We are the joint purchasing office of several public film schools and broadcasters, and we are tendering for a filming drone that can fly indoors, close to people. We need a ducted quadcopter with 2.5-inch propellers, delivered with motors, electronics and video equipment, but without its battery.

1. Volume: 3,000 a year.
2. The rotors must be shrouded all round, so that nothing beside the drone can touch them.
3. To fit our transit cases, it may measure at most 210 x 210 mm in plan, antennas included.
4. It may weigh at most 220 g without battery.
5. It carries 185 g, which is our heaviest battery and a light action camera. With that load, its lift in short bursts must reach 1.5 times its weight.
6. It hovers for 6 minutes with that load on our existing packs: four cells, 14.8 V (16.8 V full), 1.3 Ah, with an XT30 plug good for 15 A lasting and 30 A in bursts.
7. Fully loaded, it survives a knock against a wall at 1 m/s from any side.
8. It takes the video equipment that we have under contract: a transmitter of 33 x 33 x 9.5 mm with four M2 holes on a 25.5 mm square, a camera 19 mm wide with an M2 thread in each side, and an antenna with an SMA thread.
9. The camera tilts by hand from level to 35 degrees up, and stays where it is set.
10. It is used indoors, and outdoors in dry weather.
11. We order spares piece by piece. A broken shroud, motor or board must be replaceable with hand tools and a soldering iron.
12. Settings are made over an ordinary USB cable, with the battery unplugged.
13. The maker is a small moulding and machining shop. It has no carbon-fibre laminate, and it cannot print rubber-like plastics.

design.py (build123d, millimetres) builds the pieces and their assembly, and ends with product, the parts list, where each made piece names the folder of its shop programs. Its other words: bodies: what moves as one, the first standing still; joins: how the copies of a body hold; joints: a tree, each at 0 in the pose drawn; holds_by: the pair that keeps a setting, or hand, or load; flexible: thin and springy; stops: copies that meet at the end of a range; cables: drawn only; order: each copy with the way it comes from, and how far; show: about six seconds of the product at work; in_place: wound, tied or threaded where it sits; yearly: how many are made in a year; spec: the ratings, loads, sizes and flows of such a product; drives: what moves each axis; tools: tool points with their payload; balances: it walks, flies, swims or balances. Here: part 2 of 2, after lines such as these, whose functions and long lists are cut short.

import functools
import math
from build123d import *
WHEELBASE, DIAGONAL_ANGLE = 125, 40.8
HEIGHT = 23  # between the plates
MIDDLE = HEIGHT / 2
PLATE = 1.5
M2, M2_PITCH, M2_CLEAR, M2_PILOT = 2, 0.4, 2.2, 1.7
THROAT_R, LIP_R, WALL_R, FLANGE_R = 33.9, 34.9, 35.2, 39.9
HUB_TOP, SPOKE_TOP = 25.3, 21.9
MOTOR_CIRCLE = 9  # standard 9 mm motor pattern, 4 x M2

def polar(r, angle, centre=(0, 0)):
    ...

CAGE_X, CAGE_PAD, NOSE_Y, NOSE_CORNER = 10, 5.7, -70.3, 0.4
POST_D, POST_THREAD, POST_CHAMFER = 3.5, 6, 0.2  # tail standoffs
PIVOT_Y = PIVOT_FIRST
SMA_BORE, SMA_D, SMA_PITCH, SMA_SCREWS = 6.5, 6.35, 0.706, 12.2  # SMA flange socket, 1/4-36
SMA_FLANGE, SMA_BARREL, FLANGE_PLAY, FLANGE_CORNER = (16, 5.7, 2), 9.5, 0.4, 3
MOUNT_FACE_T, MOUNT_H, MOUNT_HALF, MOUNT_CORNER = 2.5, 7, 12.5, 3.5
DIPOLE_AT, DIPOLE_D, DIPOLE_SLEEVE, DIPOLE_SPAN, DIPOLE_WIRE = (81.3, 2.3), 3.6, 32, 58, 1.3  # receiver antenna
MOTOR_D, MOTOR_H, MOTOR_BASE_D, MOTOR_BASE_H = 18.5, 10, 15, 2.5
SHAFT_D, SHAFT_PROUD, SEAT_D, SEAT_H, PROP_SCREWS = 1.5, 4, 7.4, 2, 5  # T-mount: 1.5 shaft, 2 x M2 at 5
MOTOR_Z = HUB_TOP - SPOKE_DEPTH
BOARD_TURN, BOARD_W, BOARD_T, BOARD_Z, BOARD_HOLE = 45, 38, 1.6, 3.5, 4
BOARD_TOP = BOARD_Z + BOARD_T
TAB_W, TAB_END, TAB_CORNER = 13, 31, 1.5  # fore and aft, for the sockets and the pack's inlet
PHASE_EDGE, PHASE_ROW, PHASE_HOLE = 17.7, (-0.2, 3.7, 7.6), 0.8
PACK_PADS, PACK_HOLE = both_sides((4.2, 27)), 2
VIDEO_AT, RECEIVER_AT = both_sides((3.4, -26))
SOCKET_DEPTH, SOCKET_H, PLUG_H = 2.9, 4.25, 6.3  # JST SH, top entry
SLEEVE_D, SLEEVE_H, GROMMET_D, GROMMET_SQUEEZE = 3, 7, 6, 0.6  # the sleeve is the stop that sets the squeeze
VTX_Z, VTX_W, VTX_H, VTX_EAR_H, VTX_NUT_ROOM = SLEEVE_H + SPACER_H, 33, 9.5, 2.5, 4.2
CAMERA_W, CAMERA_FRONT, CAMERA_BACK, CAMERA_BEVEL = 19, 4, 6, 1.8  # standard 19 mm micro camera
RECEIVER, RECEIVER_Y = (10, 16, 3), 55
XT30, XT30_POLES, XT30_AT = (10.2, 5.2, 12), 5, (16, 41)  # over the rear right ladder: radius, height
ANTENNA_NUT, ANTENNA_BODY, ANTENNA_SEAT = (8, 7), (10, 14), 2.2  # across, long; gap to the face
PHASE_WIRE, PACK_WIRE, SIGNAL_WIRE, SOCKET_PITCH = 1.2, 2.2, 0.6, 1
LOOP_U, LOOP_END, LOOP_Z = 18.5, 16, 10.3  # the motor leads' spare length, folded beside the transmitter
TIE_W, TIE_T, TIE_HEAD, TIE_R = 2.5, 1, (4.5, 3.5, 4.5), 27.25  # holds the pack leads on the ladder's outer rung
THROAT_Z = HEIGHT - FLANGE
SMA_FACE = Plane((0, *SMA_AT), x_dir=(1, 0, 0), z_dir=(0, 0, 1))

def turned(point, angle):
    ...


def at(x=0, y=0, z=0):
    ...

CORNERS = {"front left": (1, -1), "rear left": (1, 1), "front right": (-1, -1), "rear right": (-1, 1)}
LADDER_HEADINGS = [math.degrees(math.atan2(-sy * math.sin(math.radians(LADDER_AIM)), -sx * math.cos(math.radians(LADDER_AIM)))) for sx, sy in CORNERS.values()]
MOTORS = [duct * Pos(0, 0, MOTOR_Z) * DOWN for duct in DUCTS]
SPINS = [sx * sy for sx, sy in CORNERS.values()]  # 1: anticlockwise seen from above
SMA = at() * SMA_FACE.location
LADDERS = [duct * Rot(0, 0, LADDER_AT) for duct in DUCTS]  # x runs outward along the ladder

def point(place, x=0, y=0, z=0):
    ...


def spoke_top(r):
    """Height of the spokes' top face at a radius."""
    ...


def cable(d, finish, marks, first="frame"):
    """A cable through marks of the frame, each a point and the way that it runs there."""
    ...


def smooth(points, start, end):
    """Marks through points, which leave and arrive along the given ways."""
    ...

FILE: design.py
def bent(d, corners):
    """Marks along straight runs between corners, which are bent at a little over three diameters."""
    corners, radius = [Vector(c) for c in corners], 3.15 * d
    ways = [(b - a).normalized() for a, b in zip(corners, corners[1:])]
    marks = [(corners[0], ways[0])]
    for corner, a, b in zip(corners[1:], ways, ways[1:]):
        angle, inward = math.radians(a.get_angle(b)), a.cross(b).cross(a).normalized()
        start, steps = corner - a * radius * math.tan(angle / 2), math.ceil(angle / 0.4)
        for turn in (angle * k / steps for k in range(steps + 1)):
            marks.append((start + (a * math.sin(turn) + inward * (1 - math.cos(turn))) * radius, a * math.cos(turn) + inward * math.sin(turn)))
    return marks + [(corners[-1], ways[-1])]


def run(*points, place=at()):
    return [point(place, *p) for p in points]


def quarter(k):
    """The board's axes, turned so that x points to duct k; heights are the frame's."""
    return at() * Rot(0, 0, BOARD_TURN + round((LADDER_HEADINGS[k] + 180 - BOARD_TURN) / 90) * 90)


def motor_leads(k):
    """Three leads from motor k along the ladder, through the wall and over the foam, then folded in a loop that lets the board be soldered above the frame."""
    over_foam, pitch = THROAT_Z - PHASE_WIRE / 2 - 0.2, PHASE_WIRE + 0.1  # pressed into the foam, which grips them
    way = [(MOTOR_BASE_D / 2 - 2, MOTOR_Z - 1.3), (11, MOTOR_Z - 1.4), (16.2, spoke_top(16.2) - 1.9), (22.5, spoke_top(22.5) - 1.15), (27.2, SPOKE_TOP - 1.8), (32, over_foam)]
    outward, side, leads = (*polar(1, LADDER_HEADINGS[k]), 0), -SPINS[k], []
    for n, v in enumerate(PHASE_ROW[::-side]):
        across, lane, low = side * (1 - n) * pitch, LOOP_U + n * pitch, LOOP_Z + (n - 1) * pitch
        loop = [*run((WALL_R, across, over_foam), (WHEELBASE / 2 - lane, across, over_foam), place=LADDERS[k]),
                *run((lane, side * LOOP_END, over_foam), (lane, side * LOOP_END, low), (PHASE_EDGE, v, low), (PHASE_EDGE, v, BOARD_TOP), place=quarter(k))]
        leads.append(cable(PHASE_WIRE, "black rubber", smooth(run(*[(r, across, z) for r, z in way], place=LADDERS[k]), outward, outward) + bent(PHASE_WIRE, loop)))
    return leads


def video_leads(height=15, first=-9.5):
    """Five cores from the board's socket up to the transmitter's side."""
    leads = []
    for n, colour in enumerate(("red", "black", "white", "grey", "yellow")):
        u, v = turned((VIDEO_AT[0], VIDEO_AT[1] + (2 - n) * SOCKET_PITCH), BOARD_TURN)
        way = [(u, v, BOARD_TOP + PLUG_H), (u, v, height), (u, first + n * SOCKET_PITCH, height), (VTX_W / 2, first + n * SOCKET_PITCH, height)]
        leads.append(cable(SIGNAL_WIRE, f"{colour} rubber", bent(SIGNAL_WIRE, run(*way, place=quarter(0)))))
    return leads


def receiver_leads(crest=13.5, lane=-4.7):
    """Four cores from the board's socket, under the transmitter, between the pack leads and over the capacitor to the receiver."""
    x, leads = RECEIVER_AT[0], []
    for n, colour in enumerate(("black", "red", "white", "yellow")):
        y, z, end = RECEIVER_AT[1] + (n - 1.5) * SOCKET_PITCH, BOARD_TOP + 2.1 + n * (SIGNAL_WIRE + 0.15), RECEIVER_Y - 7 + n * SOCKET_PITCH
        way = [(x, y, BOARD_TOP + PLUG_H), (x, y, crest), (x - 3.8, y, crest), (x - 3.8, y, z), (x - 3.8, -21.8, z), (lane, -19, z), (lane, 19.5, z),
               (0, 24.5, z), (0, TAB_END, z + 4.3), (0, end, z + 4.3), (0, end, RECEIVER[2])]
        leads.append(cable(SIGNAL_WIRE, f"{colour} rubber", bent(SIGNAL_WIRE, run(*way))))
    return leads


def camera_loop(middle=(-41.5, 12), radius=7):
    """One turn of slack in the front bay, for the whole tilt."""
    return [(0.4 * (k - 4), *polar(radius, 45 * k - 90, middle)) for k in range(9)]


def pack_leads(crest=25.3):
    """From the board's tab, clear of the transmitter and behind the strap, over the rear right duct's flange, under the tie and up to the plug."""
    (r, z), tied, leads = XT30_AT, SPOKE_TOP + PACK_WIRE / 2, []
    for colour, side, pad, rise, turn in (("red", 1, PACK_PADS[1], [(*PACK_PADS[1], 12.5)], (45, 23.9)), ("black", -1, PACK_PADS[0], [(*PACK_PADS[0], 17.6), (-4.3, 21.7, 21.9)], (46.4, 22.7))):
        beside, pole = side * PACK_WIRE / 2, side * XT30_POLES / 2
        way = [(turn[0], beside, turn[1]), (LIP_R, beside, crest), (TIE_R + TIE_W, beside, tied), (r, beside, tied), (r, pole, z)]
        leads.append(cable(PACK_WIRE, f"{colour} rubber", bent(PACK_WIRE, run((*pad, BOARD_TOP), *rise) + run(*way, place=LADDERS[3]))))
    return leads


def copies(name, *numbers):
    return [f"{name}-{n}" for n in numbers]


def put(names, way=None, travel=30):
    return {"put": names, "from": way, "travel": travel} if way else {"put": names}


def button(length, forming=False, lock=""):
    name = f"{'thread-forming ' * forming}button head socket screw M2x{length}{lock}"
    return {"bought": name, "material": "steel", "finish": "nickel steel", "threads": [{"male": True, "d": M2, "pitch": -M2_PITCH if forming else M2_PITCH, "from": [0, 0, 0], "to": [0, 0, -length]}]}


def tapped(start, end, d=M2, pitch=M2_PITCH):
    return {"male": False, "d": d, "pitch": pitch, "from": list(start), "to": list(end)}


def carbon(folder):
    return {"folder": folder, "material": "phenolic laminate", "finish": "#26262a plastic"}


LIQUID, PATCH = ", thread lock", ", nylon locking patch"  # a dry patch where the screw passes polycarbonate, which liquid lockers crack
UP, BELOW, SMA_WAY = [0, 0, 1], [0, 0, -1], list(SMA_FACE.z_dir)
MOTOR = "brushless outrunner motor 1404, 5000 KV, 16.8 V, 12 A, shaft 1.5, sensorless"
PROPELLER_COPIES = ["Propeller CW-1", "Propeller CCW-1", "Propeller CCW-2", "Propeller CW-2"]
ROTORS = [f"{corner} rotor" for corner in CORNERS]
TILT_RANGE = [-8, 101.5]


def duct_steps(n):
    return [put([f"Duct-{n}"]),
            put([f"Motor base-{n}", f"Motor stator-{n}", f"Motor bell-{n}", *copies("Motor bearing", 2 * n - 1, 2 * n)], BELOW),
            put(copies("Motor screw", *range(4 * n - 3, 4 * n + 1)), UP)]


def side_steps(n):
    """One bumper with its two ducts and two links. Each duct goes into the foam by itself, before a link holds it."""
    return [{"group": f"duct {2 * n - 1}", "steps": duct_steps(2 * n - 1)}, {"group": f"duct {2 * n}", "steps": duct_steps(2 * n)},
            put([f"Bumper-{n}"]), put([f"@duct {2 * n - 1}"], UP), put([f"@duct {2 * n}"], UP),
            put([f"Link plate-{n + 2}"], BELOW), put(copies("Duct screw", *range(4 * n + 9, 4 * n + 13)), BELOW),
            put([f"Link plate-{n}"], UP), put(copies("Duct screw", *range(4 * n - 3, 4 * n + 1)), UP),
            put([("Rotor label-1", "Pack label-1")[n - 1]], UP)]


def standoff(length):
    return {"bought": f"knurled round standoff M2 x {length}, outside 3.5, tapped at both ends", "material": "aluminium 6061", "finish": "black anodised",
            "threads": [tapped((0, 0, 0), (0, 0, POST_THREAD)), tapped((0, 0, length), (0, 0, length - POST_THREAD))]}


product = {
    "name": "Ducted 2.5-inch cinewhoop quadcopter drone",
    "yearly": 3000,
    "pieces": {
        "Bottom plate": carbon("bottom_plate"),
        "Nose plate": carbon("nose_plate"),
        "Tail plate": carbon("tail_plate"),
        "Battery plate": carbon("battery_plate"),
        "Link plate": carbon("link_plate"),
        "Duct": {"folder": "duct", "material": "PC", "finish": "#5a6070 plastic"},
        "Bumper": {"folder": "bumper", "material": "foam", "finish": "#ffae14 plastic"},  # light EVA
        "Left cheek": {"folder": "left_cheek", "material": "aluminium 7075-T6", "finish": "aluminium"},
        "Right cheek": {"folder": "right_cheek", "material": "aluminium 7075-T6", "finish": "aluminium"},
        "Antenna mount": {"folder": "antenna_mount", "material": "TPU", "finish": "#202024 plastic"},  # this and the holder are moulded, since the shop's printers take no TPU
        "Antenna holder": {"folder": "antenna_holder", "material": "TPU", "finish": "#202024 plastic"},
        "Flight controller": {"folder": "flight_controller", "material": "FR4", "finish": "black plastic"},
        "Cross bar": standoff(2 * CAGE_X),
        "Tail standoff": standoff(HEIGHT),
        "Motor base": {"bought": MOTOR, "material": "aluminium 7075", "finish": "black anodised", "grams": 1.2,
                       "threads": [tapped((*polar(MOTOR_CIRCLE / 2, 90 * k), 0), (*polar(MOTOR_CIRCLE / 2, 90 * k), MOTOR_BASE_H)) for k in range(4)]},
        "Motor stator": {"bought": MOTOR, "material": "copper on silicon steel", "finish": "copper", "grams": 3.8},
        "Motor bearing": {"bought": MOTOR, "material": "steel", "finish": "steel", "grams": 0.12},
        "Motor bell": {"bought": MOTOR, "material": "aluminium and steel", "finish": "black anodised", "grams": 3.9,
                       "threads": [tapped((x, 0, MOTOR_H), (x, 0, MOTOR_H - SEAT_H)) for x in (PROP_SCREWS / 2, -PROP_SCREWS / 2)]},
        "Propeller CW": {"bought": "three-blade propeller 2.5 x 2 inch, T-mount, clockwise", "material": "PC", "finish": "clear", "grams": 1.1},
        "Propeller CCW": {"bought": "three-blade propeller 2.5 x 2 inch, T-mount, anticlockwise", "material": "PC", "finish": "clear", "grams": 1.1},
        "Video socket": {"bought": "JST SH connector, 5 ways, keyed socket and plug, 1 A", "material": "PA6", "finish": "white plastic", "grams": 0.2},  # each socket is one solid with its plug
        "Receiver socket": {"bought": "JST SH connector, 4 ways, keyed socket and plug, 1 A", "material": "PA6", "finish": "white plastic", "grams": 0.15},
        "USB socket": {"bought": "micro-USB B socket, upright, shell soldered through the board, 5 V 1.8 A", "material": "stainless steel", "finish": "steel", "grams": 0.25},
        "Capacitor": {"bought": "electrolytic capacitor 220 uF 35 V, low ESR, 8 x 12", "material": "aluminium", "finish": "black plastic", "grams": 1},
        "Capacitor bed": {"bought": "double-sided foam tape 10 x 8 x 3", "material": "foam", "finish": "black plastic"},
        "Cable tie": {"bought": "cable tie 2.5 x 100, heat-stabilised", "material": "PA6", "finish": "black plastic", "flexible": True},
        "Battery plug": {"bought": "XT30 battery plug, male, 15 A lasting and 30 A in bursts, for a 14.8 V 1.3 Ah pack", "material": "PA6", "finish": "yellow plastic", "grams": 1},
        "Stack sleeve": {"bought": "round standoff M2 x 7, outside 3, tapped through", "material": "brass", "finish": "brass", "threads": [tapped((0, 0, 0), (0, 0, SLEEVE_H))]},
        "Grommet": {"bought": "silicone damping grommet, bore 3, 7.6 long, for a 4 mm hole", "material": "silicone", "finish": "#8fb4d8 plastic"},
        "Stack spacer": {"bought": "aluminium spacer M2 x 3, outside 5", "material": "aluminium 6061", "finish": "black anodised"},
        "Video transmitter": {"bought": "digital video transmitter 5.8 GHz, 7.4 to 26.4 V, 5 W, 33 x 33 x 9.5, 25.5 mm M2 pattern", "material": "aluminium", "finish": "aluminium", "grams": 19},
        "Camera": {"bought": "digital micro FPV camera 19 mm with lens, fed by its coaxial lead", "material": "aluminium", "finish": "aluminium", "grams": 6,
                   "threads": [tapped((side * CAMERA_W / 2, 0, 0), (side * (CAMERA_W / 2 - 3), 0, 0)) for side in (1, -1)]},
        "Friction washer": {"bought": "nylon washer M2, 2.2 x 5 x 0.5", "material": "PA6", "finish": "white plastic"},
        "Antenna socket": {"bought": "SMA flange socket, flange 2 thick with two tapped M2 holes, with coaxial lead", "material": "brass", "finish": "gold", "grams": 2.5,
                           "threads": [{"male": True, "d": SMA_D, "pitch": SMA_PITCH, "from": [0, 0, SMA_BARREL], "to": [0, 0, MOUNT_FACE_T]},
                                       *[tapped((x, 0, 0), (x, 0, -SMA_FLANGE[2])) for x in (SMA_SCREWS / 2, -SMA_SCREWS / 2)]]},
        "Video antenna": {"bought": "stub antenna 5.8 GHz, left-hand circular, SMA", "material": "ABS", "finish": "black plastic", "grams": 3,
                          "threads": [tapped((0, 0, 0), (0, 0, SMA_BARREL - MOUNT_FACE_T - ANTENNA_SEAT), SMA_D, SMA_PITCH)]},
        "Receiver": {"bought": "radio receiver 2.4 GHz, 5 V 0.5 W, in heat-shrink sleeve, self-adhesive", "material": "PVC", "finish": "black plastic", "grams": 0.8},
        "Receiver antenna": {"bought": "T dipole antenna 2.4 GHz with coaxial lead", "material": "PVC", "finish": "black plastic", "grams": 0.8},
        "Rotor label": {"bought": "self-adhesive vinyl label 17 x 8.4, printed STOP ROTORS BEFORE HANDLING", "material": "PVC", "finish": "yellow plastic"},
        "Pack label": {"bought": "self-adhesive vinyl label 17 x 8.4, printed UNPLUG PACK AFTER FLIGHT", "material": "PVC", "finish": "yellow plastic"},
        "Duct screw": button(6, forming=True),
        "Battery plate screw": button(7, forming=True),
        "Cheek screw": button(4, lock=LIQUID),
        "Standoff screw": button(5, lock=LIQUID),
        "Cross bar screw": button(10, lock=LIQUID),
        "Camera screw": button(5, lock=LIQUID),
        "Socket screw": button(5, lock=LIQUID),
        "Motor screw": button(4, lock=PATCH),
        "Propeller screw": button(7, lock=PATCH),
        "Stack screw": {"bought": "ISO7045 M2x20", "finish": "blackened steel"},
        "Stack nut": {"bought": "ISO10511 M2"},
    },
    "bodies": {
        "frame": ["Bottom plate-1"],
        **{rotor: [f"Motor bell-{n}", PROPELLER_COPIES[n - 1], *copies("Propeller screw", 2 * n - 1, 2 * n)] for n, rotor in enumerate(ROTORS, 1)},
        "camera": ["Camera-1", "Camera screw-1", "Camera screw-2"],
    },
    # Each bumper is stretched over its two ducts and caught between their flanges.
    "joins": [
        *[[mount, held_on, "press"] for mount in ("Antenna mount-1", "Antenna holder-1") for held_on in copies("Tail standoff", 1, 2)],
        ["Receiver antenna-1", "Antenna holder-1", "press"],
        ["Receiver-1", "Bottom plate-1", "glue"],  # its adhesive tape
        ["Rotor label-1", "Link plate-1", "glue"],
        ["Pack label-1", "Link plate-2", "glue"],
        *[["Capacitor bed-1", part, "glue"] for part in ("Bottom plate-1", "Capacitor-1")],
        ["Cable tie-1", "Duct-4", "tie"],
        *[[part, "Flight controller-1", "solder"] for part in ("Video socket-1", "Receiver socket-1", "USB socket-1", "Capacitor-1")],
    ],
    "joints": [
        *[{"name": rotor, "type": "hinge", "on": "frame", "moves": rotor, "at": point(motor), "axis": [0, 0, spin]} for rotor, motor, spin in zip(ROTORS, MOTORS, SPINS)],
        {"name": "camera tilt", "type": "hinge", "on": "frame", "moves": "camera", "at": point(at(0, PIVOT_Y, MIDDLE)), "axis": [-1, 0, 0], "range": TILT_RANGE,
         "holds_by": ["Friction washer-1", "Camera-1"]},  # set by hand against the screws' friction; 0 to 35 degrees in use
    ],
    "stops": [{"joint": "camera tilt", "at": TILT_RANGE[0], "between": ["Camera-1", "Cross bar-1"]},
              {"joint": "camera tilt", "at": TILT_RANGE[1], "between": ["Camera-1", "Nose plate-1"]}],
    # 1.9 mN m per ampere: 5 A lasting, 12 A peak. With the payload each rotor hovers at 36,000 rpm and 6 mN m, and lifts 1.8 N at 50,000 rpm and 11 mN m.
    "drives": [{"joint": rotor, "by": [f"Motor stator-{n}", f"Motor bell-{n}"], "rated": 0.0095, "peak": 0.023, "speed": 300000} for n, rotor in enumerate(ROTORS, 1)],
    "tools": [{"on": "Battery plate-1", "at": point(at(z=HEIGHT + 2 * PLATE)), "payload_kg": 0.185}],
    "balances": True,
    # Rails
    #   VBAT  14.8 V (16.8 V full), 10 A in a hover: four-cell pack, XT30 plug, two 18 AWG leads to the board's tab, surge diode, shunt and 220 uF capacitor.
    #         Four motors at open throttle would draw 40 to 48 A. The controller reads the shunt and holds the throttle to the plug's rating: 30 A for 5 s, then 15 A.
    #         At 30 A each rotor lifts 2.1 N, the leads warm by 6 K a second, and the board, which loses 6 W, by 1 K. There is no fuse, as on all such craft.
    #   9 V   25 mA: regulator on the board, 35 V in at most; feeds the four gate drivers, so that no gate sees the pack or the surge diode's 27.6 V.
    #   5 V   1 A at most, set by its choke and diodes, 0.16 A in use: step-down converter on the board, or USB, each through its own diode, which leaves 4.7 V;
    #         feeds the receiver and the 3.3 V regulator. On USB alone, VBAT and the plug stay dead.
    #   3.3 V 0.15 A, set by its heat: regulator on the board; feeds the processors and the gyroscope.
    # Loads
    #   Motors 1 to 4: one bridge each on the board, 12 A peak while the others take less, three 26 AWG leads along the ladder spoke; timed by back-EMF, braked by the bridge.
    #   Video transmitter: VBAT, 0.35 A, and a serial port, on the five-way lead; it feeds the camera and its antenna by coaxial leads.
    #   Receiver: 5 V, 0.1 A, and a serial port, on the four-way lead; a coaxial lead to the dipole.
    #   Set-up: the micro-USB socket and the boot button face down, one each side of the bottom plate.
    #   Stop: at the radio's arming switch, or on loss of its signal, the firmware shuts all four bridges; the XT30 plug isolates.
    # The motor and pack leads are soldered into the board, which the rotors' inflow cools.
    "cables": [
        *[lead for k in range(4) for lead in motor_leads(k)],
        *pack_leads(),
        *video_leads(),
        *receiver_leads(),
        cable(1.8, "black rubber", smooth(run((0, PIVOT_Y + CAMERA_BACK, MIDDLE), (-1, -50, 8.5), *camera_loop(), (1, -35.5, 8), (-1, -32, 14.5), (-5.5, -28, 17), (-8.6, -22, 17),
                                              (*turned((-VTX_W / 2, -7), BOARD_TURN), 17)), (0, 1, 0), (1, 1, 0)), first="camera"),
        cable(1.2, "black rubber", bent(1.2, [*run((VTX_W / 2, 6, 17), (20.5, 6, 17), place=quarter(1)), *run((7, 24, 17), (7, 29, 17), (0, 45, 17), (0, 62, 11)), point(SMA, z=-MOUNT_FACE_T - 9), point(SMA, z=-MOUNT_FACE_T - 5)])),
        cable(1.1, "black rubber", smooth(run((0, 61, RECEIVER[2]), (0, 63, 7), (0, 68, 8.3), (0, 78, 8.3), (0, DIPOLE_AT[0], DIPOLE_AT[1] + DIPOLE_D / 2)), UP, BELOW)),
    ],
    "order": [
        {"group": "cage", "steps": [
            put(["Left cheek-1"]), put(["Cross bar-1", "Friction washer-1"], [-1, 0, 0]), put(["Cross bar screw-1"], [1, 0, 0]),
            put(["Camera-1"], [-1, 0, 0]), put(["Camera screw-1"], [1, 0, 0]), put(["Friction washer-2"], [-1, 0, 0]),
            put(["Right cheek-1"], [-1, 0, 0]), put(["Cross bar screw-2", "Camera screw-2"], [-1, 0, 0])]},
        {"group": "antenna mount", "steps": [
            put(["Antenna mount-1"]), put(["Antenna socket-1"], [-v for v in SMA_WAY]), put(copies("Socket screw", 1, 2), SMA_WAY)]},
        {"group": "controller", "steps": [
            put(["Flight controller-1"]), put(["Video socket-1", "Receiver socket-1", "Capacitor-1"], UP), put(["USB socket-1"], BELOW), put(copies("Grommet", 1, 2, 3, 4), BELOW)]},
        {"group": "left side", "steps": side_steps(1)},
        {"group": "right side", "steps": side_steps(2)},
        put(["Bottom plate-1"]),
        put(["@cage"], UP), put(copies("Cheek screw", 1, 3), BELOW),
        put(copies("Tail standoff", 1, 2), UP), put(copies("Standoff screw", 1, 3), BELOW),
        put(["Antenna holder-1"], UP), put(["Receiver antenna-1"], [1, 0, 0], 60), put(["@antenna mount"], UP), put(["Receiver-1", "Capacitor bed-1"], UP),
        put(copies("Stack sleeve", 1, 2, 3, 4), UP), put(copies("Stack screw", 1, 2, 3, 4), BELOW),
        put(["@left side"], [1, 0, 0], 40), put(["@right side"], [-1, 0, 0], 40), put(copies("Duct screw", *range(21, 29)), BELOW),
        put(["@controller"], UP, 45),  # the twelve motor leads are soldered while it is held above the frame, and folded as it goes down
        put(copies("Stack spacer", 1, 2, 3, 4), UP), put(["Video transmitter-1"], UP), put(copies("Stack nut", 1, 2, 3, 4), UP),
        put(["Battery plug-1"], UP), {"put": ["Cable tie-1"], "in_place": "tied"},  # the plug comes with the board, on its soldered leads
        put(["Nose plate-1", "Tail plate-1"], UP),
        put([*copies("Duct screw", 9, 10, 11, 12), *copies("Cheek screw", 2, 4), *copies("Standoff screw", 2, 4)], UP),
        put(["Battery plate-1"], UP), put(copies("Battery plate screw", 1, 2, 3, 4), UP),
        put(["Video antenna-1"], SMA_WAY),
        put(PROPELLER_COPIES, BELOW), put(copies("Propeller screw", *range(1, 9)), BELOW),
    ],
    "show": [
        {"move": {"camera tilt": 35}, "seconds": 1},
        {"move": {rotor: 720 for rotor in ROTORS}, "seconds": 1.5},
        {"move": {rotor: 4320 for rotor in ROTORS}, "seconds": 3, "steady": True},
        {"move": {"camera tilt": 0}, "seconds": 1},
    ],
    "spec": {"grams": 177, "size": [185, 172, None], "volts": 14.8, "watts": 150, "run_hours": 0.1, "rpm": 50000},
}
